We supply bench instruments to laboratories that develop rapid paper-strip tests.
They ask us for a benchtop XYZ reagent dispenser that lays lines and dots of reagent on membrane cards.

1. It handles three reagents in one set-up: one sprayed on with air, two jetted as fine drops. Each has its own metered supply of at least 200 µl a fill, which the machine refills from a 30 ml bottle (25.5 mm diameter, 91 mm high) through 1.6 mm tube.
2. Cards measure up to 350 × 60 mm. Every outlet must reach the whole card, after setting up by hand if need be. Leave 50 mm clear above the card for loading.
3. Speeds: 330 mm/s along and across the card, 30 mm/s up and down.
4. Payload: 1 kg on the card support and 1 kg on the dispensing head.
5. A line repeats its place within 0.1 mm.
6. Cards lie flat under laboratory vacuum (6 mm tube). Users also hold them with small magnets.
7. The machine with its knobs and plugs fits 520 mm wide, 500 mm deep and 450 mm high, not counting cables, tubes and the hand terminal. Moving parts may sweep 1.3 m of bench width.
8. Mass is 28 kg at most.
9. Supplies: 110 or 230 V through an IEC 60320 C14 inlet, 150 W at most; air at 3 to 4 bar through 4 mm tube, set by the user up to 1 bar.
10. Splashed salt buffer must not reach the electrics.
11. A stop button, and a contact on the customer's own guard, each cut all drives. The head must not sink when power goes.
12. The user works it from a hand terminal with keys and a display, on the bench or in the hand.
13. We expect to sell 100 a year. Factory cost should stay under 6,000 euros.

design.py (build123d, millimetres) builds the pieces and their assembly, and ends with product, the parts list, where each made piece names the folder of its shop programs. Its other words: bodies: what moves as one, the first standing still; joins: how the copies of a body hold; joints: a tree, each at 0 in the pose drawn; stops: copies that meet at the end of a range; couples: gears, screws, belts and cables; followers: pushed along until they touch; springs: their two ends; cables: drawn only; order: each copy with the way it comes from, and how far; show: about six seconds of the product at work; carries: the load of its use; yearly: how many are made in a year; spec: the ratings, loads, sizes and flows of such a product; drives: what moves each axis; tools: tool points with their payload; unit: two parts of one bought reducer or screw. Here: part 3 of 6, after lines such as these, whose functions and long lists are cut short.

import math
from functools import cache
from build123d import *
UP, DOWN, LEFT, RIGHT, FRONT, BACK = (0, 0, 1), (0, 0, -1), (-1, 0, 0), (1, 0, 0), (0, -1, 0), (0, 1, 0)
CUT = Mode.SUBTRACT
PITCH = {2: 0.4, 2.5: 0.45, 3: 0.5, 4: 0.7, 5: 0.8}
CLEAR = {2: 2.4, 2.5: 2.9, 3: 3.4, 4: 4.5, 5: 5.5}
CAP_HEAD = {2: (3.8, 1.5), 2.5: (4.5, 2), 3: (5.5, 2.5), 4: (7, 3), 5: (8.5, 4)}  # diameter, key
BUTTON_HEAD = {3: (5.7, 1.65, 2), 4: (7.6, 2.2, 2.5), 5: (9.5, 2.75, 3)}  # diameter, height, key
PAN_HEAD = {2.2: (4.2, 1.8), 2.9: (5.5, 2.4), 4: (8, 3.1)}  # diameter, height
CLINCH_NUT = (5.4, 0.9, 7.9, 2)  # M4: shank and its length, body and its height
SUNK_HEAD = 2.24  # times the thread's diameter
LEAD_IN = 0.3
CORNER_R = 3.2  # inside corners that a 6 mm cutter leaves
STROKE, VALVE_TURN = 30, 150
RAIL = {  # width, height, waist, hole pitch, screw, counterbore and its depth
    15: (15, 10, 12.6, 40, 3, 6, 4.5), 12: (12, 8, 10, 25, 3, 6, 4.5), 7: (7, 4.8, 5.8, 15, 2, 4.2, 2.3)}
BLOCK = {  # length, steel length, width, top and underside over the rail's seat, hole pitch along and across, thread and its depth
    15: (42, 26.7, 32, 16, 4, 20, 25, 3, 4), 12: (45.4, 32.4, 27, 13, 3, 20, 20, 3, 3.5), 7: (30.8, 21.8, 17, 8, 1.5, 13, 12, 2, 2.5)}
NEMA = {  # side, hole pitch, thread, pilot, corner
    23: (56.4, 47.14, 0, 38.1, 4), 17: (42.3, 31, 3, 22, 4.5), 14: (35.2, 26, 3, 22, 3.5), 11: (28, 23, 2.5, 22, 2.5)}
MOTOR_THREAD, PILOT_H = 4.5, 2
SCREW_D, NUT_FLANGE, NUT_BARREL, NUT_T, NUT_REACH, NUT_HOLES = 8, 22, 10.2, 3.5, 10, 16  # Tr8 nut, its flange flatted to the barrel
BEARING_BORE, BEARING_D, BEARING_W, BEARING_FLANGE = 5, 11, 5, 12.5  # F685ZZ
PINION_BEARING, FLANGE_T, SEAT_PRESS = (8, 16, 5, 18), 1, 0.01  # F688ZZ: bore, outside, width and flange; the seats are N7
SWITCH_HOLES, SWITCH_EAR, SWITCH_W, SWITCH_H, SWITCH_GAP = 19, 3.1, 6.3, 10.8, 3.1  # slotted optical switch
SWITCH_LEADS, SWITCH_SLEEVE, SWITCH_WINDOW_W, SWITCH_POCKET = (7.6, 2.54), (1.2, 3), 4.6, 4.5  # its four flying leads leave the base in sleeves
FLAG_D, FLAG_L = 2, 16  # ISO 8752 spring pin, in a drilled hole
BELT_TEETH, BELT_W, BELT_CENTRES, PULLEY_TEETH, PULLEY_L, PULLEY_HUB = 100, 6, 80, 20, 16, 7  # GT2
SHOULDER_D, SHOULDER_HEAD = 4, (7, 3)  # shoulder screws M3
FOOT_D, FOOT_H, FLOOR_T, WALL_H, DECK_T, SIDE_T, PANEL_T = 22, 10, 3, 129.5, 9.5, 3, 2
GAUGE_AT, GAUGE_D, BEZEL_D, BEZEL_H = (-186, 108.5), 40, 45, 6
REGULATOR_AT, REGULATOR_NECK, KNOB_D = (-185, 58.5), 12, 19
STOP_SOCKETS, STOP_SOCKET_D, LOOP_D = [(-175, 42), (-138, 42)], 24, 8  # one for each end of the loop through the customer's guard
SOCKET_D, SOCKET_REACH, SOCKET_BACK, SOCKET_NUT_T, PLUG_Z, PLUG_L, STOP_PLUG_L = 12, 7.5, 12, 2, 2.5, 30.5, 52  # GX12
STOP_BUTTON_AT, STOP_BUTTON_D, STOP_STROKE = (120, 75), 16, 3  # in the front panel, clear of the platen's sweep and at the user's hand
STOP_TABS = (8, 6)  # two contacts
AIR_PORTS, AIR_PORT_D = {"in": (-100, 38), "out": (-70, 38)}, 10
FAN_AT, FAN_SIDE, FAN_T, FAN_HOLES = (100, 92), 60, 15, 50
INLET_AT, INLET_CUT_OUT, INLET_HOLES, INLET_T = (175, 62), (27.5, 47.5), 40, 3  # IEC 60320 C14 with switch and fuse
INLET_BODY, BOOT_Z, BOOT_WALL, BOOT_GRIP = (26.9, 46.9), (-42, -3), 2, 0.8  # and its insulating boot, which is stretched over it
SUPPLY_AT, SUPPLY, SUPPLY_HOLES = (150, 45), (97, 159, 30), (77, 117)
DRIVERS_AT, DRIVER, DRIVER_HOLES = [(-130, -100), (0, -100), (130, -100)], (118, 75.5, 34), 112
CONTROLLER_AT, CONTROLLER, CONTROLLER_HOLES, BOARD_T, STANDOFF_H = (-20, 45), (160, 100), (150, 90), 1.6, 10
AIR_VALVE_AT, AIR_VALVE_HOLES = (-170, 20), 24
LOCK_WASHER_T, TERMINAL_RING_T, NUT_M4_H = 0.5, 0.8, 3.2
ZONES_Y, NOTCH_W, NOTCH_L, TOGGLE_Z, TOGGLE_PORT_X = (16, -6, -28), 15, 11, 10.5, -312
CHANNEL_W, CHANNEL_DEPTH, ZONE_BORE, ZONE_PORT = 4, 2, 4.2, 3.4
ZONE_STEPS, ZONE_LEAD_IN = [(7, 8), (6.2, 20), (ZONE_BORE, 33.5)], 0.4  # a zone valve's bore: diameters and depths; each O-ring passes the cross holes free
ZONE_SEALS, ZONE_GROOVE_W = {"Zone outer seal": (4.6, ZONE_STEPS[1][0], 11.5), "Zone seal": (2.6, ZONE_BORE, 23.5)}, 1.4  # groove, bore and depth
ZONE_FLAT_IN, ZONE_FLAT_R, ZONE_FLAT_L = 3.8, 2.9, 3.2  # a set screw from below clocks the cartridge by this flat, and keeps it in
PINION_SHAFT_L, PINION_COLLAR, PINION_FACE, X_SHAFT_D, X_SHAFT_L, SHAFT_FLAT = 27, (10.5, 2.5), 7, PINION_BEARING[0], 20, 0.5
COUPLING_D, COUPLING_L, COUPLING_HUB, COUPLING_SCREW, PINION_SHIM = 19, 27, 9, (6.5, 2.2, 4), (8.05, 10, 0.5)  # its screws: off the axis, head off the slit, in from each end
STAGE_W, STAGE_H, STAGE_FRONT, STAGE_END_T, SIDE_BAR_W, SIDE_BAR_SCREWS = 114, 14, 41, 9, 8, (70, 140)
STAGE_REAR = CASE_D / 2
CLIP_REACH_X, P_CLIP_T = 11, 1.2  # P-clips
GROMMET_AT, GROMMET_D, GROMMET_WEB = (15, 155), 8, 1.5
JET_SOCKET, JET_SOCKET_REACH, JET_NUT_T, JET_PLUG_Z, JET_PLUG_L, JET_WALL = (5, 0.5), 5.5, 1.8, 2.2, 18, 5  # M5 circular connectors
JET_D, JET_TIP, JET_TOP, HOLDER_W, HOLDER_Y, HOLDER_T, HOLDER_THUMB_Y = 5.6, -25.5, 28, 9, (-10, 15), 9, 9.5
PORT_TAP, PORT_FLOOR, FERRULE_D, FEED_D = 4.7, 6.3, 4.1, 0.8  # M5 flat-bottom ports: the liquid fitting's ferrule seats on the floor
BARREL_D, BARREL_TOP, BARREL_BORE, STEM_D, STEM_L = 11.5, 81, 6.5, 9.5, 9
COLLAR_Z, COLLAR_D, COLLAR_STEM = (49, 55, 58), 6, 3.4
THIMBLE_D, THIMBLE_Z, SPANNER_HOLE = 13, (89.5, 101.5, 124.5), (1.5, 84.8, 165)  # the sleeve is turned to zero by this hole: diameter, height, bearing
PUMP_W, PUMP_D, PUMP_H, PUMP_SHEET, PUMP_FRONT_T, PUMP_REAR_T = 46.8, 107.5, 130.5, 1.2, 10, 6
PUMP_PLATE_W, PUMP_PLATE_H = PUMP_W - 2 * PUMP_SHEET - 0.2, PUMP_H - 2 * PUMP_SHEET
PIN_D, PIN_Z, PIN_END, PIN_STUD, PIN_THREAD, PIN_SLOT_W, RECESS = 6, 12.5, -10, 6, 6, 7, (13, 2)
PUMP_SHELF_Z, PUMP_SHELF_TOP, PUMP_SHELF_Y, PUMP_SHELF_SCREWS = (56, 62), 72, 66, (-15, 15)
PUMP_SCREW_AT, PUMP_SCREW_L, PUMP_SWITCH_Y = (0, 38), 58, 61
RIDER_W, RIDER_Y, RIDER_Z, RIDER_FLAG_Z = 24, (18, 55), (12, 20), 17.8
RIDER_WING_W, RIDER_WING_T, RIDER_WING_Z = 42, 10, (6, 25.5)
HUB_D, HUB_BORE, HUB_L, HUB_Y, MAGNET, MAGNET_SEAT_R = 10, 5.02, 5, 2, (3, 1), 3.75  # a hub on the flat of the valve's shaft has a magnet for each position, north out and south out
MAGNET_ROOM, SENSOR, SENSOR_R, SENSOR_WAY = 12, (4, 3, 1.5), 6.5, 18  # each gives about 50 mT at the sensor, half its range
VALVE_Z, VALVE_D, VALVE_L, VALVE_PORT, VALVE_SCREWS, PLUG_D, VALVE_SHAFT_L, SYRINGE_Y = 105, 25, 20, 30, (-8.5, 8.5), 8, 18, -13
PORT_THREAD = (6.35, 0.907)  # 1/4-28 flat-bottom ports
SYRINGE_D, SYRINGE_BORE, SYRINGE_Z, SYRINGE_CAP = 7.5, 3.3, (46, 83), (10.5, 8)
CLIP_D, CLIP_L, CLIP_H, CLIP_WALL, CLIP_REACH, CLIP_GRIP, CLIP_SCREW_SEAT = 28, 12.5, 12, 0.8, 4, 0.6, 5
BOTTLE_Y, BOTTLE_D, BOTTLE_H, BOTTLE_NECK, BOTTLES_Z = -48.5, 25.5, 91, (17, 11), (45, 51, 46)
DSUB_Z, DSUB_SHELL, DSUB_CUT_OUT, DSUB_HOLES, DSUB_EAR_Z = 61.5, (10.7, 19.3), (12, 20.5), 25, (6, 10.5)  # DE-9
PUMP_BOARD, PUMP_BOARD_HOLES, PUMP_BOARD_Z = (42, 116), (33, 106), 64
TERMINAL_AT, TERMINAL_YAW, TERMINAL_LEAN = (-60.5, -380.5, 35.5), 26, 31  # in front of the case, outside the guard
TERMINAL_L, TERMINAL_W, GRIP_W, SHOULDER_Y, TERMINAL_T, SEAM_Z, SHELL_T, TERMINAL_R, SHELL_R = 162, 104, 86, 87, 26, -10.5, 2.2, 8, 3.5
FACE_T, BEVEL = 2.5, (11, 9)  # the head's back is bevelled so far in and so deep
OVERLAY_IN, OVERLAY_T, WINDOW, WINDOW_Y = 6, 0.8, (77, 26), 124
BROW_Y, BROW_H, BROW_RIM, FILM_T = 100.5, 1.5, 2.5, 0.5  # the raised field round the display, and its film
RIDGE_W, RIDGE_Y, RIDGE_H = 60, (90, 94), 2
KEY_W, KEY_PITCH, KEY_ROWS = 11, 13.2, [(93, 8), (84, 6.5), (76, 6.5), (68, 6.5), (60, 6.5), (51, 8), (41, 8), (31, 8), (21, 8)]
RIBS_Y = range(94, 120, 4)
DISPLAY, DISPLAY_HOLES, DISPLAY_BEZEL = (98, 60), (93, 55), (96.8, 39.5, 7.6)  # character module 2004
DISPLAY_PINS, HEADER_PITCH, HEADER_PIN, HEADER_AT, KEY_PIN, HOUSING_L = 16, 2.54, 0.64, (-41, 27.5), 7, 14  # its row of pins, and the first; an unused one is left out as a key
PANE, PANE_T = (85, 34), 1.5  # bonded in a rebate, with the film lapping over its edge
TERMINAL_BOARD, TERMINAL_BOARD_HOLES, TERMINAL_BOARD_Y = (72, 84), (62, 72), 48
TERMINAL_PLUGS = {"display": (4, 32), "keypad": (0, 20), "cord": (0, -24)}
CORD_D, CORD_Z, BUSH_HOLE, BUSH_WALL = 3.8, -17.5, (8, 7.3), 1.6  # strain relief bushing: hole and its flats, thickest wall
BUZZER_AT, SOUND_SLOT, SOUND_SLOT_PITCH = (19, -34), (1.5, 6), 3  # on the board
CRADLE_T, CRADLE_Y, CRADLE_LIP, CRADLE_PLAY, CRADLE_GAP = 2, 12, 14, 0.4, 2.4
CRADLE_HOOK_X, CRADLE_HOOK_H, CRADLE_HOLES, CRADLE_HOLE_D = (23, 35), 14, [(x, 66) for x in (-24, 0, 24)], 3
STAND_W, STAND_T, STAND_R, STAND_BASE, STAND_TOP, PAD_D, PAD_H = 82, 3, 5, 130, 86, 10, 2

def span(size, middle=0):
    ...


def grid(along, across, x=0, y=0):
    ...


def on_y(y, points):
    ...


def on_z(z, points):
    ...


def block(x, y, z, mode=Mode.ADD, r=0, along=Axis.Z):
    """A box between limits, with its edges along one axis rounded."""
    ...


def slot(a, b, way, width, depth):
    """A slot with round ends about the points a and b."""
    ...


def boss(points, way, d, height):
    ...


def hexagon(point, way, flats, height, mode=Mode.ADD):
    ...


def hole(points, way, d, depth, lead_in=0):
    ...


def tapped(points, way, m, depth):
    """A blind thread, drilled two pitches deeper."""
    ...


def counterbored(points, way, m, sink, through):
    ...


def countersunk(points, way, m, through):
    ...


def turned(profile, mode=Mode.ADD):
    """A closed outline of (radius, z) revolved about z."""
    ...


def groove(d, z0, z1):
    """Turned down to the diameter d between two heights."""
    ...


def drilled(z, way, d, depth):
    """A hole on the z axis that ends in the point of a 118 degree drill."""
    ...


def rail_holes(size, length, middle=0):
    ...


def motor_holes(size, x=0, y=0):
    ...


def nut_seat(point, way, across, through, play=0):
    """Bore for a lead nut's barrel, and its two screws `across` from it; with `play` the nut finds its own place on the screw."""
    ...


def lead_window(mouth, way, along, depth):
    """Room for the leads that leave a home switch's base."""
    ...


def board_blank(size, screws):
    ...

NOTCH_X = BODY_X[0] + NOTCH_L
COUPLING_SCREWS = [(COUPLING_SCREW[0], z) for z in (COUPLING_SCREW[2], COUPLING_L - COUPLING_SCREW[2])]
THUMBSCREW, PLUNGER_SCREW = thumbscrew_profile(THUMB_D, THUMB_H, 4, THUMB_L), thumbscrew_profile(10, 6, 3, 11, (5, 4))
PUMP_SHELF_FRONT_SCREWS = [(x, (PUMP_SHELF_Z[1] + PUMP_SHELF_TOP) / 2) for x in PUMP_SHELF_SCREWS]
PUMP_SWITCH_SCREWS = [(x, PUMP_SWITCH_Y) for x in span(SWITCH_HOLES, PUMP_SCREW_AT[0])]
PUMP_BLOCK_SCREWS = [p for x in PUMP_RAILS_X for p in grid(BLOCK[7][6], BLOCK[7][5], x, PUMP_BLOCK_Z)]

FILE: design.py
def make_pump_shelf():  # NEMA 14 face, sunk between two ribs
    (under, face), room = PUMP_SHELF_Z, NEMA[14][0] + 0.6
    with BuildPart() as shelf:
        block(span(PUMP_PLATE_W - 0.6), (PUMP_FRONT_T, PUMP_SHELF_Y), (under, PUMP_SHELF_TOP))
        block(span(room), (PUMP_SCREW_AT[1] - room / 2, PUMP_D), (face, PUMP_SHELF_TOP), CUT, CORNER_R)
        block(span(PUMP_W), (PUMP_FRONT_T, RIDER_Y[0] + 0.5), PUMP_SHELF_Z, CUT)  # the guide blocks run up under its front
        hole([(*PUMP_SCREW_AT, face)], UP, NEMA[14][3] + 0.1, face - under, LEAD_IN)
        counterbored(on_z(under, motor_holes(14, *PUMP_SCREW_AT)), DOWN, 3, 3.1, face - under)
        hole(on_z(face, PUMP_SWITCH_SCREWS), UP, 3, face - under)
        lead_window((PUMP_SCREW_AT[0], PUMP_SWITCH_Y, under), DOWN, RIGHT, face - under)
        tapped([(x, PUMP_FRONT_T, z) for x, z in PUMP_SHELF_FRONT_SCREWS], FRONT, 3, 7)
    return shelf.part


def make_pump_rider():  # joins the guide blocks, the lead nut and the plunger's pin
    wing_y = RIDER_Y[0] + RIDER_WING_T
    with BuildPart() as rider:
        with BuildSketch(Plane.XY.offset(RIDER_Z[0])) as outline:
            for width, y in ((RIDER_W, RIDER_Y), (RIDER_WING_W, (RIDER_Y[0], wing_y))):
                with Locations((0, sum(y) / 2)):
                    Rectangle(width, y[1] - y[0])
            fillet([v for v in outline.vertices().group_by(Axis.Y)[1] if abs(v.X) < RIDER_W / 2 + 1], CORNER_R)
        extrude(amount=RIDER_Z[1] - RIDER_Z[0])
        block(span(RIDER_WING_W), (RIDER_Y[0], wing_y), RIDER_WING_Z)
        nut_seat((*PUMP_SCREW_AT, RIDER_Z[1]), UP, RIGHT, RIDER_Z[1] - RIDER_Z[0])
        hole(on_y(RIDER_Y[0], PUMP_BLOCK_SCREWS), FRONT, CLEAR[2], RIDER_WING_T)
        tapped([(0, RIDER_Y[0], PIN_Z)], FRONT, 4, PIN_STUD + 1.1)
        hole([(PUMP_SCREW_AT[0], RIDER_Y[1], RIDER_FLAG_Z)], BACK, FLAG_D, 5)
    return rider.part


PIN_L = RIDER_Y[0] - PIN_END
PIN_CORE, PIN_RELIEF = 1.55, 1.2
PLUNGER_PIN = [(0, -PIN_STUD), (PIN_CORE, -PIN_STUD), (2, 0.45 - PIN_STUD), (2, -PIN_RELIEF), (PIN_CORE, -PIN_RELIEF), (PIN_CORE, 0), (PIN_D / 2, 0),
               (PIN_D / 2, PIN_L - LEAD_IN), (PIN_D / 2 - LEAD_IN, PIN_L), (0, PIN_L)]


def make_plunger_pin():
    with BuildPart() as pin:
        turned(PLUNGER_PIN)
        hole([(0, 0, PIN_L)], UP, 3, PIN_THREAD)
        drilled(PIN_L, UP, 3 - PITCH[3], PIN_THREAD + 2 * PITCH[3])
        hole([(PIN_D / 2, 0, PIN_L - 9)], RIGHT, 1.8, PIN_D)  # for the bar that tightens it
    return pin.part


def make_plunger_screw():
    with BuildPart() as screw:
        turned(PLUNGER_SCREW)
    return screw.part


MAGNET_WAYS = [Vector(RIGHT).rotate(Axis.Z, angle) for angle in (0, VALVE_TURN)]


def make_magnet_hub():  # x points to the sensor with the valve open to the bottle, and the shaft's flat lies toward -y
    with BuildPart() as hub:
        boss([(0, 0, 0)], UP, HUB_D, HUB_L)
        hole([(0, 0, HUB_L)], UP, HUB_BORE, HUB_L, LEAD_IN)
        hole([(0, -HUB_D / 2, HUB_L / 2)], FRONT, 3, HUB_D / 2)
        for way in MAGNET_WAYS:
            hole([way * HUB_D / 2 + (0, 0, HUB_L / 2)], way, MAGNET[0] + 0.1, HUB_D / 2 - MAGNET_SEAT_R)
    return hub.part

def make_clip_mount():  # the origin is on the valve's axis, in its front face
    with BuildPart() as mount:
        boss([(0, 0, 0)], FRONT, CLIP_D, CLIP_L)
        counterbored([(x, -CLIP_L, 0) for x in VALVE_SCREWS], FRONT, 3, CLIP_L - CLIP_SCREW_SEAT, CLIP_L)
        tapped([(0, -CLIP_L, 0)], FRONT, 3, 6.5)
    return mount.part


def make_pump_board():
    return board_blank(PUMP_BOARD, grid(*PUMP_BOARD_HOLES))


# ======== Terminal
def terminal_outline(inset, z):
    """The wide head and the narrow grip, drawn in by `inset`."""
    a, b, low, mid, top = GRIP_W / 2 - inset, TERMINAL_W / 2 - inset, inset, SHOULDER_Y + inset, TERMINAL_L - inset
    with BuildSketch(Plane.XY.offset(z)) as outline:
        Polygon((-a, low), (a, low), (a, mid), (b, mid), (b, top), (-b, top), (-b, mid), (-a, mid), align=None)
        corners = outline.vertices().group_by(Axis.Y)
        fillet(corners[0] + corners[2], TERMINAL_R - inset)
        fillet([v for v in outline.vertices() if abs(v.Y - mid) < 0.01 and abs(v.X) > b - 0.01], max(5 - inset, 1))
    return outline.sketch


def keypad_field(inset, z):
    """Where the keypad lies, drawn in by `inset`."""
    with BuildSketch(Plane.XY.offset(z)) as field, Locations((0, (OVERLAY_IN + BROW_Y - 1) / 2)):
        RectangleRounded(GRIP_W - 2 * (OVERLAY_IN + inset), BROW_Y - 1 - OVERLAY_IN - 2 * inset, 2)
    return field.sketch


def brow_field(inset, z):
    """The raised field round the display, drawn in by `inset`."""
    with BuildSketch(Plane.XY.offset(z)) as field, Locations((0, (BROW_Y + TERMINAL_L - SHELL_R) / 2)):
        RectangleRounded(TERMINAL_W - 2 * (SHELL_R + inset), TERMINAL_L - SHELL_R - BROW_Y - 2 * inset, TERMINAL_R - SHELL_R - inset)
    return field.sketch


def terminal_shell(face, way):
    """The half between the seam and the face at z = `face`, still solid; `way` is +1 for the front one."""
    with BuildPart() as shell:
        extrude(terminal_outline(0, SEAM_Z), amount=abs(face - SEAM_Z), dir=(0, 0, way))
        fillet(shell.edges().group_by(Axis.Z)[-1 if way > 0 else 0], SHELL_R)
        for sx in (-1, 1):  # finger grooves
            for y in RIBS_Y:
                block(span(1.4, sx * TERMINAL_W / 2), span(1.8, y), (SEAM_Z, face - way * SHELL_R), CUT)
    return shell.part


def terminal_bevel(inset):
    """What is left of the back half by the bevel round its head."""
    sections = []
    for z in (-TERMINAL_T, SEAM_Z):
        drawn_in = BEVEL[0] * (1 - (z + TERMINAL_T) / BEVEL[1]) + inset * math.hypot(*BEVEL) / BEVEL[1]
        with BuildSketch(Plane.XY.offset(z)) as section:
            RectangleRounded(TERMINAL_W - 2 * drawn_in, 2 * (TERMINAL_L - drawn_in), 6)
        sections.append(section.sketch)
    with BuildPart() as form:
        loft(sections, ruled=True)
    return form.part


TERMINAL_SCREWS, DISPLAY_SCREWS = grid(*TERMINAL_BOARD_HOLES, 0, TERMINAL_BOARD_Y), grid(*DISPLAY_HOLES, 0, WINDOW_Y)
HEAD_SCREWS = DISPLAY_SCREWS[1::2]  # the display's upper two close the shell as well
SHELL_SEAT_Z = {"grip": SEAM_Z - 6.5, "head": SEAM_Z - 4.5}
PANE_Z = (BROW_H - FILM_T - PANE_T, BROW_H - FILM_T)


def make_terminal_front():
    with BuildPart() as front:
        add(terminal_shell(0, 1))
        extrude(terminal_outline(SHELL_T, SEAM_Z), amount=-SEAM_Z - FACE_T, mode=CUT)
        extrude(keypad_field(0, 0), amount=-OVERLAY_T, mode=CUT)
        extrude(brow_field(0.1, 0), amount=BROW_H)
        fillet(front.edges().group_by(Axis.Z)[-1], 1)
        extrude(brow_field(BROW_RIM, BROW_H), amount=-FILM_T, mode=CUT)
        block(span(WINDOW[0] + 1), span(WINDOW[1] + 1, WINDOW_Y), (SEAM_Z, BROW_H), CUT, 1)
        block(span(PANE[0] + 0.6), span(PANE[1] + 0.6, WINDOW_Y), (PANE_Z[0], BROW_H), CUT, 1)
        block(span(30), span(2, TERMINAL_BOARD_Y + TERMINAL_PLUGS["keypad"][1]), (SEAM_Z, 0), CUT)  # the keypad's tail
        boss(on_z(SEAM_Z, TERMINAL_SCREWS + DISPLAY_SCREWS), UP, 7.4, -SEAM_Z - FACE_T)
        hole(on_z(SEAM_Z, TERMINAL_SCREWS), DOWN, 2.3, 7.5)
        hole(on_z(SEAM_Z, DISPLAY_SCREWS), DOWN, 1.7, 6)
    return front.part


def make_display_film():
    with BuildPart() as film:
        extrude(brow_field(BROW_RIM + 0.3, BROW_H), amount=-FILM_T)
        block(span(WINDOW[0]), span(WINDOW[1], WINDOW_Y), (0, BROW_H), CUT, 1)
    return film.part


def make_display_pane():
    with BuildPart() as pane:
        block(span(PANE[0]), span(PANE[1], WINDOW_Y), PANE_Z, r=1)
    return pane.part


def make_terminal_back():
    low = -TERMINAL_T
    with BuildPart() as grooves:  # the finger grooves run on over the bevel
        for sx in (-1, 1):
            for y in RIBS_Y:
                block((sx * (TERMINAL_W / 2 - BEVEL[0] + 2), sx * TERMINAL_W), span(1.8, y), (low + 1, SEAM_Z - 1))
        add(terminal_bevel(0.7), mode=CUT)
    with BuildPart() as hollow:
        extrude(terminal_outline(SHELL_T, SEAM_Z), amount=low + FACE_T - SEAM_Z)
        add(terminal_bevel(SHELL_T), mode=Mode.INTERSECT)
    with BuildPart() as back:
        add(terminal_shell(low, -1))
        add(hollow.part, mode=CUT)
        boss(on_z(SEAM_Z - BOARD_T, TERMINAL_SCREWS), DOWN, 9, SEAM_Z - BOARD_T - low - FACE_T)
        boss(on_z(SEAM_Z - BOARD_T, HEAD_SCREWS), DOWN, 7.4, SEAM_Z - BOARD_T - low - FACE_T)
        add(terminal_bevel(0), mode=Mode.INTERSECT)
        add(grooves.part, mode=CUT)
        block(span(RIDGE_W), RIDGE_Y, (low - RIDGE_H, low), r=1.5)
        fillet(back.edges().group_by(Axis.Z)[0], 1)
        block(span(TERMINAL_W - 2 * BEVEL[0] - 10), (SHOULDER_Y + 8, TERMINAL_L - BEVEL[0] - 5), (low, low + 0.6), CUT, 2)
        for points, seat_z, head, shank in ((TERMINAL_SCREWS, SHELL_SEAT_Z["grip"], 6.2, 3.4), (HEAD_SCREWS, SHELL_SEAT_Z["head"], 4.8, 2.7)):
            hole(on_z(low, points), DOWN, head, seat_z - low)
            hole(on_z(low, points), DOWN, shank, TERMINAL_T)
        with BuildSketch(Plane.XZ), Locations((0, CORD_Z)):  # for the cord's bushing
            Circle(BUSH_HOLE[0] / 2)
            Rectangle(*BUSH_HOLE, mode=Mode.INTERSECT)
        extrude(amount=-SHELL_T, mode=CUT)
        block(span(BUSH_HOLE[0] + 4), (BUSH_WALL, SHELL_T), span(BUSH_HOLE[1] + 2, CORD_Z), CUT)
        for k in (-1, 0, 1):  # sound slots
            block(span(SOUND_SLOT[0], k * SOUND_SLOT_PITCH - BUZZER_AT[0]), (0, SHELL_T), span(SOUND_SLOT[1], CORD_Z), CUT)
    return back.part


def make_terminal_board():
    return board_blank(TERMINAL_BOARD, grid(*TERMINAL_BOARD_HOLES))


CRADLE_Z = (-TERMINAL_T - CRADLE_T, CRADLE_GAP + CRADLE_T)


def make_cradle():
    width = GRIP_W + 2 * CRADLE_PLAY
    with BuildPart() as cradle:
        block(span(width + 2 * CRADLE_T), (CRADLE_Y, SHOULDER_Y), CRADLE_Z, r=2 * CRADLE_T, along=Axis.Y)
        block(span(width), (0, TERMINAL_L), (-TERMINAL_T, CRADLE_GAP), CUT, CRADLE_T, Axis.Y)
        block(span(width + 2 * CRADLE_T - 2 * CRADLE_LIP), (0, TERMINAL_L), (0, CRADLE_Z[1]), CUT)
        hook, low, front = -CRADLE_PLAY - CRADLE_T, CRADLE_Z[0], CRADLE_Z[0] + CRADLE_HOOK_H
        with BuildSketch(Plane.YZ) as section:  # two hooks under the terminal's foot, with the cord between them
            Polygon((CRADLE_Y, low), (CRADLE_Y, -TERMINAL_T), (-CRADLE_PLAY, -TERMINAL_T), (-CRADLE_PLAY, front), (hook, front), (hook, low), align=None)
            fillet(section.vertices().sort_by_distance((-CRADLE_PLAY, -TERMINAL_T, 0))[0], CRADLE_T)
            fillet(section.vertices().sort_by_distance((hook, low, 0))[0], 2 * CRADLE_T)
        extrude(amount=CRADLE_HOOK_X[1], both=True)
        block(span(2 * CRADLE_HOOK_X[0]), (hook, CRADLE_Y), CRADLE_Z, CUT)
        hole(on_z(low, CRADLE_HOLES), DOWN, CRADLE_HOLE_D, CRADLE_T)
    return cradle.part


# The stand's origin lies under the terminal's, on the stand's underside.
LEAN = math.radians(TERMINAL_LEAN)
STAND_TILT = Pos(0, 0, TERMINAL_AT[2] - PAD_H) * Rot(90 - TERMINAL_LEAN, 0, 0)
STAND_TIP = (STAND_TILT * Pos(0, STAND_TOP, CRADLE_Z[0])).position
STAND_TOE = STAND_TIP.Y - STAND_TIP.Z * math.tan(LEAN)


def make_stand():
    normal = Vector(math.cos(LEAN), -math.sin(LEAN)) * STAND_T
    tip, heel = Vector(STAND_TIP.Y, STAND_TIP.Z), STAND_TOE + STAND_BASE
    inner_toe = (STAND_TOE + STAND_T / math.tan((math.pi / 2 - LEAN) / 2), STAND_T)
    with BuildPart() as stand:
        with BuildSketch(Plane.YZ) as outline:
            Polygon((STAND_TOE, 0), (heel, 0), (heel, STAND_T), inner_toe, tuple(tip + normal)[:2], tuple(tip)[:2], align=None)
            fillet(outline.vertices().sort_by_distance((*inner_toe, 0))[0], STAND_R)
            fillet(outline.vertices().sort_by_distance((STAND_TOE, 0, 0))[0], STAND_R + STAND_T)
        extrude(amount=STAND_W / 2, both=True)
    return stand.part


# ======== Bought parts, drawn simply to their catalogue sizes
SCREW_KINDS = {"Cap screw": "ISO4762", "Black screw": "ISO4762", "Button screw": "ISO7380", "Sunk screw": "ISO10642", "Pan screw": "ISO7045", "Set screw": "ISO4026", "Tapping screw": "TAPPING"}


def screw_size(name):
    kind, size = name.rsplit(" ", 1)
    m, length = (float(v) for v in size.lstrip("M").split("x"))
    return kind, m, length


@cache
def make_screw(name):
    kind, m, length = screw_size(name)
    r, tip = m / 2, 0.12 * m
    shank = [(0, -length), (r - tip, -length), (r, tip - length)]
    with BuildPart() as screw:
        if kind in ("Cap screw", "Black screw"):
            d, key = CAP_HEAD[m]
            turned([*shank, (r, 0), (d / 2, 0), (d / 2, 0.9 * m), (d / 2 - 0.1 * m, m), (0, m)])
            hexagon((0, 0, m), DOWN, key, 0.55 * m, CUT)
        elif kind == "Button screw":
            d, high, key = BUTTON_HEAD[m]
            turned([*shank, (r, 0), (d / 2, 0), (d / 2, high), (0, high)])
            fillet(screw.edges().filter_by(GeomType.CIRCLE).group_by(Axis.Z)[-1], 0.85 * high)
            hexagon((0, 0, high), DOWN, key, 0.7 * high, CUT)
        elif kind == "Sunk screw":
            turned([*shank, (r, r - SUNK_HEAD * r), (SUNK_HEAD * r, 0), (0, 0)])
            hexagon((0, 0, 0), DOWN, BUTTON_HEAD[m][2], 0.4 * m, CUT)
        elif kind == "Set screw":
            turned([*shank, (r, 0), (0, 0)])
            hexagon((0, 0, 0), DOWN, r, 0.5 * m, CUT)
        else:
            d, high = PAN_HEAD[m]
            point = [(0, -length), (0.1 * m, -length), (r, 0.8 * m - length)] if kind == "Tapping screw" else shank
            turned([*point, (r, 0), (d / 2, 0), (d / 2, high), (0, high)])
            fillet(screw.edges().filter_by(GeomType.CIRCLE).group_by(Axis.Z)[-1], 0.55 * high)
            for across in ((0.55 * d, 0.12 * d), (0.12 * d, 0.55 * d)):
                block(span(across[0]), span(across[1]), (0.45 * high, high), CUT)
    return screw.part


def make_ring(bore, d, height):
    with BuildPart() as ring:
        boss([(0, 0, 0)], UP, d, height)
        if bore:
            hole([(0, 0, 0)], DOWN, bore, height)
    return ring.part


def make_nut(m, flats, height):
    with BuildPart() as nut:
        hexagon((0, 0, 0), UP, flats, height)
        hole([(0, 0, 0)], DOWN, m, height)
    return nut.part


def make_pin(d, length, edge=0):
    with BuildPart() as pin:
        boss([(0, 0, 0)], UP, d, length)
        chamfer(pin.edges().filter_by(GeomType.CIRCLE), edge or 0.12 * d)
    return pin.part


def make_spring_pin():
    with BuildPart() as pin:
        add(make_pin(FLAG_D, FLAG_L))
        hole([(0, 0, 0)], DOWN, FLAG_D - 0.8, FLAG_L)
        block(span(0.24), (0, FLAG_D), (0, FLAG_L), CUT)
    return pin.part


def make_clinch_nut():
    shank, deep, d, high = CLINCH_NUT
    with BuildPart() as nut:
        turned([(2, -deep), (shank / 2, -deep), (shank / 2, 0), (d / 2, 0), (d / 2, high), (2, high)])
    return nut.part


def make_stud(length):
    with BuildPart() as stud:
        turned([(0, 0), (2, 0), (2, length - 0.48), (1.52, length), (0, length)])
    return stud.part


def make_pad(d, height):
    with BuildPart() as pad:
        turned([(0, 0), (d / 2, 0), (0.42 * d, -height), (0, -height)])
    return pad.part


def make_buffer(d, length, m, stud):  # z = 0 is its seat
    with BuildPart() as buffer:
        turned([(0, -stud), (0.38 * m, -stud), (m / 2, 0.12 * m - stud), (m / 2, 0), (d / 2, 0), (d / 2, length), (0, length)])
        fillet(buffer.edges().filter_by(GeomType.CIRCLE).group_by(Axis.Z)[-1], 0.1 * d)
    return buffer.part


def make_rubber_foot(d, height, m, web):
    with BuildPart() as foot:
        turned([(0, 0), (d / 2, 0), (0.44 * d, -height), (0, -height)])
        fillet(foot.edges().filter_by(GeomType.CIRCLE).group_by(Axis.Z)[0], 1)
        hole([(0, 0, -height)], DOWN, 2 * m + 0.4, height - web)
        hole([(0, 0, 0)], UP, m + 0.3, height)
    return foot.part


def make_standoff(flats, height, stud, m, bore):
    with BuildPart() as standoff:
        hexagon((0, 0, 0), UP, flats, height)
        boss([(0, 0, 0)], DOWN, m, stud)
        hole([(0, 0, height)], UP, m, bore)
    return standoff.part


def rail_section(size, length, play):
    width, high, waist = RAIL[size][:3]
    w, n = width / 2 + play, waist / 2 + play
    half = [(w, -play), (w, 0.45 * high), (n, 0.58 * high), (n, 0.68 * high), (w, 0.8 * high), (w, high + play)]
    with BuildPart() as bar:
        with BuildSketch(Plane.YZ):
            Polygon(*half, *[(-y, z) for y, z in half[::-1]], align=None)
        extrude(amount=length / 2, both=True)
    return bar.part


def make_rail(size, length):
    _, high, _, _, m, head, sink = RAIL[size]
    mouths = [(x, 0, high) for x in rail_holes(size, length)]
    with BuildPart() as rail:
        add(rail_section(size, length, 0))
        hole(mouths, UP, head, sink)
        hole(mouths, UP, m + 0.5, high)
    return rail.part


def make_guide_block(size):
    length, steel, width, top, low, along, across, m, deep = BLOCK[size]
    with BuildPart() as guide:
        block(span(steel), span(width), (low, top))
        block(span(length), span(width - 0.8), (low, top - 0.5))
        add(rail_section(size, length, 0.04), mode=CUT)
        hole(on_z(top, grid(along, across)), UP, m, deep)
    return guide.part


def make_motor(size, length, shaft):
    side, _, thread, pilot, corner = NEMA[size]
    with BuildPart() as motor:
        block(span(side), span(side), (-length, 0))
        chamfer(motor.edges().filter_by(Axis.Z), corner)
        boss([(0, 0, 0)], UP, pilot, PILOT_H)
        hole([(0, 0, PILOT_H)], UP, shaft + 0.06, length - 2)
        if thread:
            hole(on_z(0, motor_holes(size)), UP, thread, MOTOR_THREAD)
        else:
            hole(on_z(0, motor_holes(size)), UP, 5.1, length)
            for x, y in motor_holes(size):
                block(span(12, 1.05 * x), span(12, 1.05 * y), (-length, -5), CUT)
        block(span(12), (-side / 2, 4 - side / 2), (2 - length, 7 - length), CUT)  # socket for the leads
    return motor.part


def make_geared_motor(size, length, gearhead, shaft):
    side = NEMA[size][0]
    with BuildPart() as motor:
        add(make_motor(size, length, shaft))
        groove(side - 0.2, -gearhead, -MOTOR_THREAD - 1.5)
    return motor.part


def make_motor_shaft(d, length, inside, flat=0):
    with BuildPart() as shaft:
        turned([(0, 4.05 - inside), (d / 2, 4.05 - inside), (d / 2, length - 0.4), (d / 2 - 0.4, length), (0, length)])
        if flat:
            block(span(d), (d / 2 - SHAFT_FLAT, d), (length - flat, length), CUT)
    return shaft.part


def make_lead_nut(holes=3):  # z = 0 is the flange's seat
    with BuildPart() as nut:
        boss([(0, 0, 0)], DOWN, NUT_FLANGE, NUT_T)
        block(span(NUT_FLANGE), span(NUT_BARREL + 0.2), (-NUT_T, 0), Mode.INTERSECT)
        boss([(0, 0, NUT_REACH)], DOWN, NUT_BARREL, NUT_REACH + NUT_T + 1.5)
        hole([(0, 0, NUT_REACH)], UP, SCREW_D, 2 * NUT_REACH)
        hole([(x, 0, 0) for x in span(NUT_HOLES)], UP, holes, NUT_T)
    return nut.part


Y_THREAD_L, Y_TAIL = STAGE_REAR - STAGE_FRONT - STAGE_END_T - 2, 29


def make_y_screw():  # z = 0 is the rear shoulder, and the thread runs toward +z
    r, big = BEARING_BORE / 2, SCREW_D / 2
    with BuildPart() as screw:
        turned([(0, -Y_TAIL), (r - 0.3, -Y_TAIL), (r, 0.3 - Y_TAIL), (r, 0), (3.3, 0), (big, 1), (big, Y_THREAD_L - 1.5), (3.3, Y_THREAD_L - 0.5),
                (r, Y_THREAD_L - 0.5), (r, Y_THREAD_L + 4.2), (r - 0.3, Y_THREAD_L + 4.5), (0, Y_THREAD_L + 4.5)])
        block(span(SCREW_D), (r - SHAFT_FLAT, big), (-Y_TAIL, 15 - Y_TAIL), CUT)
    return screw.part


def make_flanged_bearing(bore, d, width, flange):  # z = 0 is the flange's seat
    inner, outer = bore / 2 + 0.17 * (d - bore), d / 2 - 0.7
    with BuildPart() as bearing:
        boss([(0, 0, FLANGE_T)], DOWN, d, width)
        boss([(0, 0, 0)], UP, flange, FLANGE_T)
        hole([(0, 0, FLANGE_T)], UP, bore, width)
        turned([(inner, FLANGE_T - 0.3), (outer, FLANGE_T - 0.3), (outer, FLANGE_T), (inner, FLANGE_T)], CUT)
    return bearing.part


def make_coupling():  # each hub is slit toward +x
    r, fold, seat_y = COUPLING_D / 2, (COUPLING_L - 2 * COUPLING_HUB) / 9, -COUPLING_SCREW[1]
    with BuildPart() as coupling:
        boss([(0, 0, 0)], UP, COUPLING_D, COUPLING_L)
        for k in range(0, 9, 2):  # the bellows
            groove(13, COUPLING_HUB + k * fold, COUPLING_HUB + (k + 1) * fold)
        hole([(0, 0, 0)], DOWN, X_SHAFT_D, COUPLING_L)
        hole([(0, 0, COUPLING_HUB)], DOWN, 12, COUPLING_L - 2 * COUPLING_HUB)
        for x, z in COUPLING_SCREWS:
            block((0, r), span(1), span(2 * COUPLING_SCREW[2], z), CUT)
            counterbored([(x, -r, z)], FRONT, 2.5, r + seat_y, r)
            hole([(x, r, z)], BACK, 2.5, r)
    return coupling.part


def make_pulley():
    r = PULLEY_TEETH / math.pi - 0.26
    with BuildPart() as pulley:
        with BuildSketch(Plane.XY.offset(PULLEY_HUB)):
            Circle(r)
            with PolarLocations(r, PULLEY_TEETH, start_angle=180 / PULLEY_TEETH):
                Rectangle(1.5, 1.3, mode=CUT)
        extrude(amount=PULLEY_L - PULLEY_HUB)
        boss([(0, 0, 0)], UP, 16, PULLEY_HUB + 1)
        boss([(0, 0, PULLEY_L)], DOWN, 16, 1)
        hole([(0, 0, 0)], DOWN, BEARING_BORE, PULLEY_L)
        hole([(0, 8, PULLEY_HUB / 2)], BACK, 3, 8)
    return pulley.part


def make_belt():
    r, land = PULLEY_TEETH / math.pi, PULLEY_TEETH / math.pi - 0.26
    with BuildPart() as belt:
        with BuildSketch():
            with Locations((BELT_CENTRES / 2, 0)):
                SlotCenterToCenter(BELT_CENTRES, 2 * (r + 0.38))
                SlotCenterToCenter(BELT_CENTRES, 2 * land, mode=CUT)
                with GridLocations(2, 2 * land, BELT_CENTRES // 2, 2):
                    Circle(0.55)
            for x, start in ((0, 90), (BELT_CENTRES, -90)):
                with Locations((x, 0)), PolarLocations(land, PULLEY_TEETH // 2, start + 180 / PULLEY_TEETH, 180):
                    Circle(0.55)
        extrude(amount=BELT_W / 2, both=True)
    return belt.part


def make_home_switch():
    with BuildPart() as switch:
        block(span(SWITCH_HOLES + 5.5), span(SWITCH_W), (0, SWITCH_EAR), r=2)
        block(span(11.9), span(SWITCH_W), (0, SWITCH_H))
        block(span(SWITCH_GAP), span(SWITCH_W), (SWITCH_EAR, SWITCH_H), CUT)
        hole([(x, 0, 0) for x in span(SWITCH_HOLES)], DOWN, 3.3, SWITCH_EAR)
        boss(on_z(0, grid(*SWITCH_LEADS)), DOWN, *SWITCH_SLEEVE)
    return switch.part


def make_hall_sensor():
    with BuildPart() as sensor:
        block(span(SENSOR[0]), (0, SENSOR[1]), (0, SENSOR[2]))
        chamfer(sensor.edges().filter_by(Axis.Y).group_by(Axis.Z)[0], 0.6)
    return sensor.part


def make_shoulder_screw(shoulder, thread):  # z = 0 is the shoulder's end
    r, head, top = SHOULDER_D / 2, SHOULDER_HEAD[0] / 2, shoulder + SHOULDER_HEAD[1]
    with BuildPart() as screw:
        turned([(0, -thread), (1.2, -thread), (1.5, 0.3 - thread), (1.5, 0), (r, 0), (r, shoulder), (head, shoulder), (head, top), (0, top)])
        hexagon((0, 0, top), DOWN, 2, 2, CUT)
    return screw.part


def make_p_clip(bore, z):  # z: the loop's middle
    with BuildPart() as clip:
        block((-4, CLIP_REACH_X), span(8), (0, P_CLIP_T))
        boss([(CLIP_REACH_X, -4, z)], BACK, bore + 2 * P_CLIP_T, 8)
        hole([(CLIP_REACH_X, -4, z)], FRONT, bore, 8)
        hole([(0, 0, 0)], DOWN, CLEAR[3], P_CLIP_T)
    return clip.part


def make_gauge_case():
    with BuildPart() as case:
        turned([(0, -34), (4, -34), (4, -24), (GAUGE_D / 2, -24), (GAUGE_D / 2, 0), (BEZEL_D / 2, 0), (BEZEL_D / 2, BEZEL_H), (18.5, BEZEL_H), (18.5, -1), (0, -1)])
        fillet(case.edges().filter_by(GeomType.CIRCLE).group_by(Axis.Z)[-1].sort_by(SortBy.RADIUS)[-1], 3)
        hole([(0, 0, -34)], DOWN, 4, 8)
        boss([(0, 0, -1)], UP, 1.5, 2.4)
    return case.part


def make_gauge_dial():
    with BuildPart() as dial:
        boss([(0, 0, -1)], UP, 37, 1)
        with PolarLocations(16, 21, start_angle=-45, angular_range=270, endpoint=True):
            Box(3, 0.5, 0.6, mode=CUT)
        hole([(0, 0, 0)], UP, 2.5, 1)
        for x in span(8):  # the two screws that hold it
            boss([(x, -9, 0)], UP, 2.4, 0.6)
            block(span(0.4, x), span(2.4, -9), (0.25, 0.6), CUT)
    return dial.part


def make_gauge_pointer():
    with BuildPart() as pointer:
        with BuildSketch(Plane.XY.offset(0.8)):
            Polygon((-7, -1.3), (16, -0.25), (16, 0.25), (-7, 1.3), align=None)
        extrude(amount=0.4)
        boss([(0, 0, 0.2)], UP, 4.5, 1.6)
        hole([(0, 0, 0)], DOWN, 1.5, 1.4)
    return pointer.part


def make_regulator():
    with BuildPart() as regulator:
        turned([(0, -48), (11, -48), (11, -PANEL_T), (REGULATOR_NECK / 2, -PANEL_T), (REGULATOR_NECK / 2, 7), (0, 7)])
        hole([(0, 0, 7)], UP, 5, 20)
        for way in (BACK, RIGHT):
            hole([Vector(way) * 11 + (0, 0, -38)], way, 4, 7)
        hole([(0, 0, -48)], DOWN, 4, 5)
    return regulator.part


KNOB_SCREW_Z = 19


def make_regulator_knob():
    with BuildPart() as knob:
        turned([(0, 14), (KNOB_D / 2 - 3, 14), (KNOB_D / 2, 17), (KNOB_D / 2, 26), (KNOB_D / 2 - 1.5, 27.5), (0, 27.5)])
        with Locations((0, 0, 21)), PolarLocations(KNOB_D / 2 + 0.4, 16):
            Cylinder(0.9, 14, mode=CUT)
        hole([(0, 0, 14)], DOWN, 5.04, 8)
        hole([(0, -KNOB_D / 2, KNOB_SCREW_Z)], FRONT, 3, KNOB_D / 2)
    return knob.part


def make_stop_switch():  # z = 0 is the panel's outer face
    r = STOP_BUTTON_D / 2
    with BuildPart() as switch:
        turned([(0, -26), (r - 1, -26), (r - 1, -12), (r, -12), (r, 0), (r + 2, 0), (r + 2, 7), (6, 7), (6, 1), (0, 1)])
        for x, y in grid(*STOP_TABS):
            block(span(0.8, x), span(2.8, y), (-32, -26))
    return switch.part


def make_stop_cap():
    with BuildPart() as cap:
        turned([(0, 1 + STOP_STROKE), (5.96, 1 + STOP_STROKE), (5.96, 12), (14, 13), (14, 20), (0, 20)])
        fillet(cap.edges().filter_by(GeomType.CIRCLE).group_by(Axis.Z)[-1], 4)
    return cap.part


def make_panel_socket(d, reach):  # z = 0 is the panel's outer face
    with BuildPart() as socket:
        turned([(0, -SOCKET_BACK), (d / 2, -SOCKET_BACK), (d / 2, -PANEL_T - 2), (d / 2 + 1.5, -PANEL_T - 2), (d / 2 + 1.5, -PANEL_T), (d / 2, -PANEL_T), (d / 2, reach), (0, reach)])
        hole([(0, 0, reach)], UP, *((4, reach + SOCKET_BACK) if d == AIR_PORT_D else (d - 2.4, reach)))
    return socket.part


def make_round_plug(d, ring_d, length, cable):  # z = 0 is the end of its coupling ring
    r, ring = d / 2, 0.3 * length
    with BuildPart() as plug:
        turned([(0, 0), (ring_d / 2, 0), (ring_d / 2, ring), (r + 1, ring), (r + 0.5, 1.5 * ring), (cable / 2 + 2.5, 0.8 * length), (cable / 2 + 3.5, 0.8 * length),
                (cable / 2 + 3.5, length), (0, length)])
        with Locations((0, 0, ring / 2)), PolarLocations(ring_d / 2 + 0.2, 12):
            Box(1.4, 1.6, ring - 3, mode=CUT)
        hole([(0, 0, 0)], DOWN, d, SOCKET_REACH - PLUG_Z)
        hole([(0, 0, length)], UP, cable + 0.2, 8)
    return plug.part


def make_stop_plug():
    cable, clamp_z = LOOP_D, 0.9 * STOP_PLUG_L
    with BuildPart() as plug:
        add(make_round_plug(STOP_SOCKET_D, 29, STOP_PLUG_L, cable))
        for sy in (-1, 1):  # the ears and screws of its cable clamp
            block(span(7), (sy * (cable / 2 + 1), sy * 14), span(8, clamp_z), r=2, along=Axis.X)
            boss([(3.5, sy * 10.8, clamp_z)], RIGHT, 5, 1.8)
            block((4.5, 6), span(5, sy * 10.8), span(0.8, clamp_z), CUT)
    return plug.part


def make_jet_socket():  # z = 0 is the plate's front face
    r = JET_SOCKET[0] / 2
    with BuildPart() as socket:
        turned([(0, -JET_WALL - 2), (r + 1, -JET_WALL - 2), (r + 1, -JET_WALL), (r, -JET_WALL), (r, JET_SOCKET_REACH), (0, JET_SOCKET_REACH)])
        hole([(0, 0, JET_SOCKET_REACH)], UP, 3.2, 4)
    return socket.part


def make_jet_plug():  # z = 0 is the end of its coupling ring
    with BuildPart() as plug:
        turned([(0, 0), (3.25, 0), (3.25, 6), (2.8, 6), (2.8, JET_PLUG_L - 6), (1.8, JET_PLUG_L), (0, JET_PLUG_L)])
        hole([(0, 0, 0)], DOWN, JET_SOCKET[0], JET_SOCKET_REACH - JET_PLUG_Z)
        hole([(0, 0, JET_PLUG_L)], UP, 2.1, 4)
    return plug.part


def make_fan():
    with BuildPart() as fan:
        block(span(FAN_SIDE), span(FAN_SIDE), (0, FAN_T), r=4)
        hole([(0, 0, 0)], DOWN, FAN_SIDE - 3, FAN_T)
        hole(on_z(0, grid(FAN_HOLES, FAN_HOLES)), DOWN, CLEAR[3], FAN_T)
        boss([(0, 0, 0)], UP, 26, FAN_T - 1)
        with Locations((0, 0, 1)), PolarLocations(20.5, 4):
            Box(18, 3, 2)
        with Locations((0, 0, 8.5)), PolarLocations(19, 7):
            Box(15, 11, 1, rotation=(40, 0, 0))
    return fan.part


INLET_TABS = {"live": (-4, 14), "neutral": (4, 14), "earth": (0, -11)}  # live and neutral leave behind the fuse and the switch


def make_mains_inlet():
    with BuildPart() as inlet:
        block(span(INLET_CUT_OUT[0] + 3.5), span(INLET_CUT_OUT[1] + 4), (0, INLET_T), r=3)
        with BuildSketch():
            SlotCenterToCenter(INLET_HOLES, 10)
        extrude(amount=INLET_T)
        block(span(INLET_BODY[0]), span(INLET_BODY[1]), (-24, 0), r=1.5)
        block(span(24), (-21, -5), (-15, INLET_T), CUT, 3)
        boss([(-7, -15, -15), (7, -15, -15), (0, -11, -15)], UP, 3, 14)
        block(span(19), (8, 20), (INLET_T, 6.5), r=1)  # the rocker, drawn fixed
        for x, y in INLET_TABS.values():
            block(span(0.8, x), span(4.8, y), (-32, -24))
        countersunk([(x, 0, INLET_T) for x in span(INLET_HOLES)], UP, 3, INLET_T)
    return inlet.part


def make_inlet_boot():
    inside = [size - 2 * BOOT_GRIP for size in INLET_BODY]
    with BuildPart() as boot:
        block(*(span(size + 2 * BOOT_WALL) for size in inside), BOOT_Z, r=0.8 + BOOT_WALL)
        block(*map(span, inside), (BOOT_Z[0] + BOOT_WALL, 0), CUT, 0.8)
        hole(on_z(BOOT_Z[0], INLET_TABS.values()), DOWN, 3, BOOT_WALL)
    return boot.part


def make_supply():  # terminals at +y, under a cover with a hole for each wire
    w, length, high = SUPPLY
    with BuildPart() as supply:
        block(span(w), span(length), (0, high))
        block(span(w - 3), (length / 2 - 14, length / 2 - 1), (16, high - 1.5), CUT)
        boss([(9.5 * k, length / 2 - 7, 16) for k in range(-3, 4)], UP, 6, 2)
        hole([(9.5 * k, length / 2 - 7, high) for k in range(-3, 4)], UP, 5.5, 1.5)
        with Locations((0, -8, high)), GridLocations(14, 16, 6, 8):
            Box(8, 10, 2, mode=CUT)
        hole(on_z(0, grid(*SUPPLY_HOLES)), DOWN, 3, 4.5)
    return supply.part


def make_stepper_driver():  # terminals at +y
    length, w, high = DRIVER
    with BuildPart() as driver:
        block(span(length), span(w), (0, 3))
        block(span(length - 20), (-w / 2, w / 2 - 10), (0, high))
        for x in (-24, 24):
            block(span(34, x), (w / 2 - 10, w / 2), (10, 22))
        with Locations((0, -8, high)), GridLocations(7, 1, 12, 1):
            Box(3.5, 46, 8, mode=CUT)
        for x in span(DRIVER_HOLES):
            slot((x, 0, 3), (1.2 * x, 0, 3), UP, CLEAR[4], 3)
    return driver.part


def make_air_valve():
    with BuildPart() as valve:
        block(span(18), span(34), (0, 22))
        block(span(17), span(22), (22, 50), r=2)
        hole([(0, y, 0) for y in span(AIR_VALVE_HOLES)], DOWN, 3, 5)
        for y, way in ((17, BACK), (-17, FRONT)):
            hole([(0, y, 13)], way, 4, 9)
    return valve.part


def make_ring_terminal():
    with BuildPart() as terminal:
        boss([(0, 0, 0)], UP, 8, TERMINAL_RING_T)
        block((0, 9), span(4), (0, TERMINAL_RING_T))
        boss([(7, 0, 2)], RIGHT, 4, 9)
        hole([(0, 0, 0)], DOWN, 4.3, 1)
    return terminal.part


def make_push_fitting(flats, length, tube, thread, reach, bore):
    with BuildPart() as fitting:
        boss([(0, 0, 0)], DOWN, thread, reach)
        hexagon((0, 0, 0), UP, flats, 0.6 * length)
        boss([(0, 0, 0)], UP, flats - 0.6, length)
        hole([(0, 0, length)], UP, tube, length - 2)
        hole([(0, 0, length)], UP, tube + 1.2, 3)
        hole([(0, 0, length)], UP, bore, length + reach)
    return fitting.part


def make_fitting_collar(flats, tube):
    with BuildPart() as collar:
        turned([(tube / 2, -3), (tube / 2 + 0.6, -3), (tube / 2 + 0.6, 0), (flats / 2 - 1, 0), (flats / 2 - 1, 2.5), (flats / 2 + 0.4, 2.5), (flats / 2 + 0.4, 5), (tube / 2, 5)])
    return collar.part


def make_tube_nut(thread, reach, d, length):
    with BuildPart() as nut:
        turned([(0.8, -reach), (thread / 2, -reach), (thread / 2, 0), (d / 2, 0), (d / 2, length - 0.5), (d / 2 - 0.5, length), (0.8, length)])
    return nut.part


def make_liquid_fitting():  # z = 0 is the port's mouth; the ferrule seats while the head is still clear
    with BuildPart() as fitting:
        with Locations((0, 0, 0.5)):
            add(make_tube_nut(5, PORT_TAP - 0.5, 7.5, 14.5))
        turned([(0.8, -PORT_FLOOR), (FERRULE_D / 2, -PORT_FLOOR), (FERRULE_D / 2, 0), (0.8, 0)])
    return fitting.part


def make_tube_union(d, length):
    with BuildPart() as union:
        turned([(0.8, 0), (0.3 * d, 0), (d / 2, 0.25 * length), (d / 2, length), (0.8, length)])
    return union.part

def make_toggle_valve():  # z = 0 is its shoulder; the flat lies toward -y, as the lever hangs
    (neck, neck_l), (body, body_l), (nose, _) = [(d / 2 - 0.03, depth - 0.3) for d, depth in ZONE_STEPS]
    with BuildPart() as valve:
        turned([(0, -26), (nose - LEAD_IN, -26), (nose, LEAD_IN - 26), (nose, -body_l), (body, -body_l), (body, -neck_l), (neck, -neck_l), (neck, 0), (4.5, 0), (4.5, 3.5), (3, 4), (3, 6), (0, 6)])
        groove(5, *span(ZONE_PORT + 1, NOTCH_X - TOGGLE_PORT_X))  # the zone's port lies between its two O-rings
        for d, _, depth in ZONE_SEALS.values():
            groove(d, *span(ZONE_GROOVE_W, -depth))
        block(span(2 * neck), (-neck, -ZONE_FLAT_R), span(ZONE_FLAT_L, -ZONE_FLAT_IN), CUT)
    return valve.part


TOGGLE_PIVOT_Z = 7.5


def make_toggle_lever():  # it hangs toward -y
    with BuildPart() as lever:
        with BuildSketch(Plane.YZ):
            Polygon((0, 6), (0, 9), (-8, 9.5), (-14.5, 13), (-15.2, 11), (-9, 7), (-3, 6), align=None)
            with Locations((0, TOGGLE_PIVOT_Z)):
                Circle(1.5)
        extrude(amount=2.5, both=True)
    return lever.part


def make_micrometer_sleeve():
    with BuildPart() as sleeve:
        r, top = STEM_D / 2, BARREL_TOP
        turned([(2.5, top - STEM_L), (r, top - STEM_L), (r, top), (6, top), (6, top + 2.5), (7, top + 2.5), (7, top + 5), (6, top + 5), (6, top + 6.5),
                (5, top + 6.5), (5, THIMBLE_Z[1]), (2.5, THIMBLE_Z[1])])
        way = Vector(RIGHT).rotate(Axis.Z, SPANNER_HOLE[2])
        hole([way * 7 + (0, 0, SPANNER_HOLE[1])], way, SPANNER_HOLE[0], 2)
    return sleeve.part


def make_micrometer_thimble():
    (low, mid, top), r = THIMBLE_Z, THIMBLE_D / 2
    with BuildPart() as thimble:
        turned([(0, COLLAR_Z[2]), (2.5, COLLAR_Z[2]), (2.5, mid + 1), (5.05, mid + 1), (5.05, low), (5.4, low), (6, low + 4), (6, mid), (r, mid + 0.5), (r, top - 6),
                (r - 0.4, top - 5.7), (r, top - 5.4), (r, top - 0.5), (r - 0.5, top), (0, top)])
        with Locations((0, 0, top - 2.5)), PolarLocations(r, 24):  # knurl
            Box(0.5, 0.7, 5.6, mode=CUT)
        with Locations((0, 0, low + 3.5)), PolarLocations(6, 10):  # ticks
            Box(0.4, 0.3, 3, mode=CUT)
    return thimble.part


def make_o_ring(inner, outer):  # between these diameters
    with BuildPart() as ring:
        Torus((inner + outer) / 4, 0.5)
    return ring.part


def make_grommet():
    with BuildPart() as grommet:
        boss([(0, 0, 0), (0, 0, -GROMMET_WEB - 1.8)], UP, GROMMET_D + 4, 1.8)
        fillet(grommet.edges().filter_by(GeomType.CIRCLE), 0.7)
        boss([(0, 0, 0)], DOWN, GROMMET_D, GROMMET_WEB)
        hole([(0, 0, 1.8)], UP, 5, 6)
    return grommet.part


def make_jet_valve():  # z = 0 is the holder's underside
    with BuildPart() as valve:
        turned([(0.1, JET_TIP), (0.5, JET_TIP), (1.3, JET_TIP + 3), (1.2, -14), (JET_D / 2, -13), (JET_D / 2, 11), (1, 12), (1, 17), (0.3, 17)])
    return valve.part


def valve_port(angle):
    """The mouth of a port of the pump's valve, and the way out of it; 0 is upward."""
    way = Vector(UP).rotate(Axis.Y, angle)
    return Vector(0, SYRINGE_Y, 0) + way * VALVE_D / 2, way


def make_pump_valve():
    with BuildPart() as valve:
        boss([(0, 0, 0)], FRONT, VALVE_D, VALVE_L)
        hole([(0, 0, 0)], BACK, PLUG_D, VALVE_L - 3)
        hole([(x, 0, 0) for x in VALVE_SCREWS], BACK, CLEAR[3], VALVE_L)
        for angle in (-VALVE_PORT, VALVE_PORT, 180):
            mouth, way = valve_port(angle)
            hole([mouth], way, PORT_THREAD[0], 5.5)
            hole([mouth], way, 1.5, VALVE_D / 2)
    return valve.part


def make_valve_plug():
    with BuildPart() as plug:
        boss([(0, -0.05, 0)], FRONT, PLUG_D - 0.04, VALVE_L - 3.1)
        hole([(0, 0, 0)], BACK, 5.02, VALVE_SHAFT_L - PUMP_FRONT_T + 0.5)
        block((SHAFT_FLAT - 2.51, -2.7), (-0.05, -10), span(4))
        for angle in (-VALVE_PORT, 180):
            mouth, way = valve_port(angle)
            hole([mouth], way, 1.4, VALVE_D / 2 + 0.4)
    return plug.part


def make_syringe_cap():
    top, seat, r = SYRINGE_Z[1], VALVE_Z - VALVE_D / 2, PORT_THREAD[0] / 2
    with BuildPart() as cap:
        turned([(0.6, top), (SYRINGE_CAP[0] / 2, top), (SYRINGE_CAP[0] / 2, top + SYRINGE_CAP[1]), (r, top + SYRINGE_CAP[1]), (r, seat + 5.5), (0.6, seat + 5.5)])
    return cap.part


def make_syringe_plunger():
    tip = SYRINGE_Z[1] - STROKE
    with BuildPart() as plunger:
        turned([(0, PIN_Z), (1, PIN_Z), (1, tip - 5), (SYRINGE_BORE / 2 - 0.01, tip - 5), (SYRINGE_BORE / 2 - 0.01, tip), (0, tip)])
        boss([(0, 3, PIN_Z)], FRONT, 6, 6)
        hole([(0, 3, PIN_Z)], BACK, 3.1, 6)
    return plunger.part


def make_bottle_clip():  # drawn free: the bottle spreads its jaws
    back = -VALVE_L - CLIP_L
    with BuildPart() as clip:
        with BuildSketch():
            for wall, mode in ((CLIP_WALL, Mode.ADD), (0, CUT)):
                with Locations((0, BOTTLE_Y)):
                    Circle((BOTTLE_D - CLIP_GRIP) / 2 + wall, mode=mode)
                with Locations((0, back - CLIP_WALL + wall)):
                    RectangleRounded(12 + 2 * wall, 12, 1 + wall, align=(Align.CENTER, Align.MAX), mode=mode)
        extrude(amount=CLIP_H / 2, both=True)
        block(span(2 * BOTTLE_D), (BOTTLE_Y - BOTTLE_D, BOTTLE_Y - CLIP_REACH), span(CLIP_H), CUT)
        hole([(0, back, 0)], BACK, CLEAR[3], CLIP_WALL)
    return clip.part


def make_bottle():
    def form(inset, mode):
        r, neck, shoulder = BOTTLE_D / 2 - inset, BOTTLE_NECK[0] / 2 - inset, BOTTLE_H - BOTTLE_NECK[1]
        with BuildSketch(Plane.XZ) as half:
            with BuildLine():
                RadiusArc((0, inset), (r, BOTTLE_D / 2), -r)
                Line((r, BOTTLE_D / 2), (r, shoulder - 9))
                TangentArc((r, shoulder - 9), (neck, shoulder), tangent=(0, 1))
                Polyline((neck, shoulder), (neck, BOTTLE_H), (0, BOTTLE_H), (0, inset))
            make_face()
        revolve(half.sketch, Axis.Z, mode=mode)

    with BuildPart() as bottle:
        form(0, Mode.ADD)
        boss([(0, 0, BOTTLE_H - z) for z in (3, 6, 9)], UP, BOTTLE_NECK[0] + 1.6, 1.2)  # the neck's thread as rings
        form(1.2, CUT)
    return bottle.part


def make_dsub_socket():
    with BuildPart() as socket:
        block(span(12.5), span(31), (0, 1), r=1)
        block(span(DSUB_SHELL[0]), span(DSUB_SHELL[1]), (-9, 0), r=2.6)
        block(span(8), span(16.4), (1, 7), r=2.5)
        hole([(0, y, 0) for y in span(DSUB_HOLES)], DOWN, 3.2, 1)
    return socket.part


def make_dsub_plug():
    with BuildPart() as plug:
        with BuildSketch(Plane.YZ):
            Polygon((-16.5, DSUB_EAR_Z[0]), (16.5, DSUB_EAR_Z[0]), (16.5, 29), (5, 47), (-5, 47), (-16.5, 29), align=None)
        extrude(amount=7.5, both=True)
        chamfer(plug.edges().group_by(Axis.X)[0] + plug.edges().group_by(Axis.X)[-1], 1)
        block(span(9.4), span(17.8), (1.2, DSUB_EAR_Z[0]), r=3.2)
        counterbored([(0, y, 47) for y in span(DSUB_HOLES)], UP, 3, 47 - DSUB_EAR_Z[1], 47)
        block(span(8), span(16.4), (1, 7), CUT, 2.5)
        hole([(0, 0, 47)], UP, 5.4, 10)
        for x, way in ((-7.5, LEFT), (7.5, RIGHT)):
            hole([(x, 11, 27), (x, -11, 27)], way, 4.6, 1.2)  # the screws that join the hood's halves
            for y in (-11, 11):
                boss([(x - 1.2 * way[0], y, 27)], way, 3.8, 1.2)
                block(span(1.2, x), span(0.6, y), span(3.8, 27), CUT)
    return plug.part


def make_keypad():
    with BuildPart() as keypad:
        extrude(keypad_field(0.3, -OVERLAY_T), amount=OVERLAY_T - 0.2)
        with BuildSketch(Plane.XY.offset(-0.2)):
            for y, high in KEY_ROWS:
                with Locations((0, y)), GridLocations(KEY_PITCH, 1, 5, 1):
                    RectangleRounded(KEY_W, high, 1)
        extrude(amount=0.5)
    return keypad.part


HEADER_PINS = [HEADER_AT[0] + k * HEADER_PITCH for k in range(DISPLAY_PINS) if k + 1 != KEY_PIN]
HEADER_X, HEADER_Z = span(DISPLAY_PINS * HEADER_PITCH, (HEADER_PINS[0] + HEADER_PINS[-1]) / 2), (SEAM_Z - BOARD_T - HEADER_PITCH, SEAM_Z - BOARD_T)
HEADER_ROW = WINDOW_Y + HEADER_AT[1]
HEADER_BAR = (HEADER_ROW - 4, HEADER_ROW - 1.5)
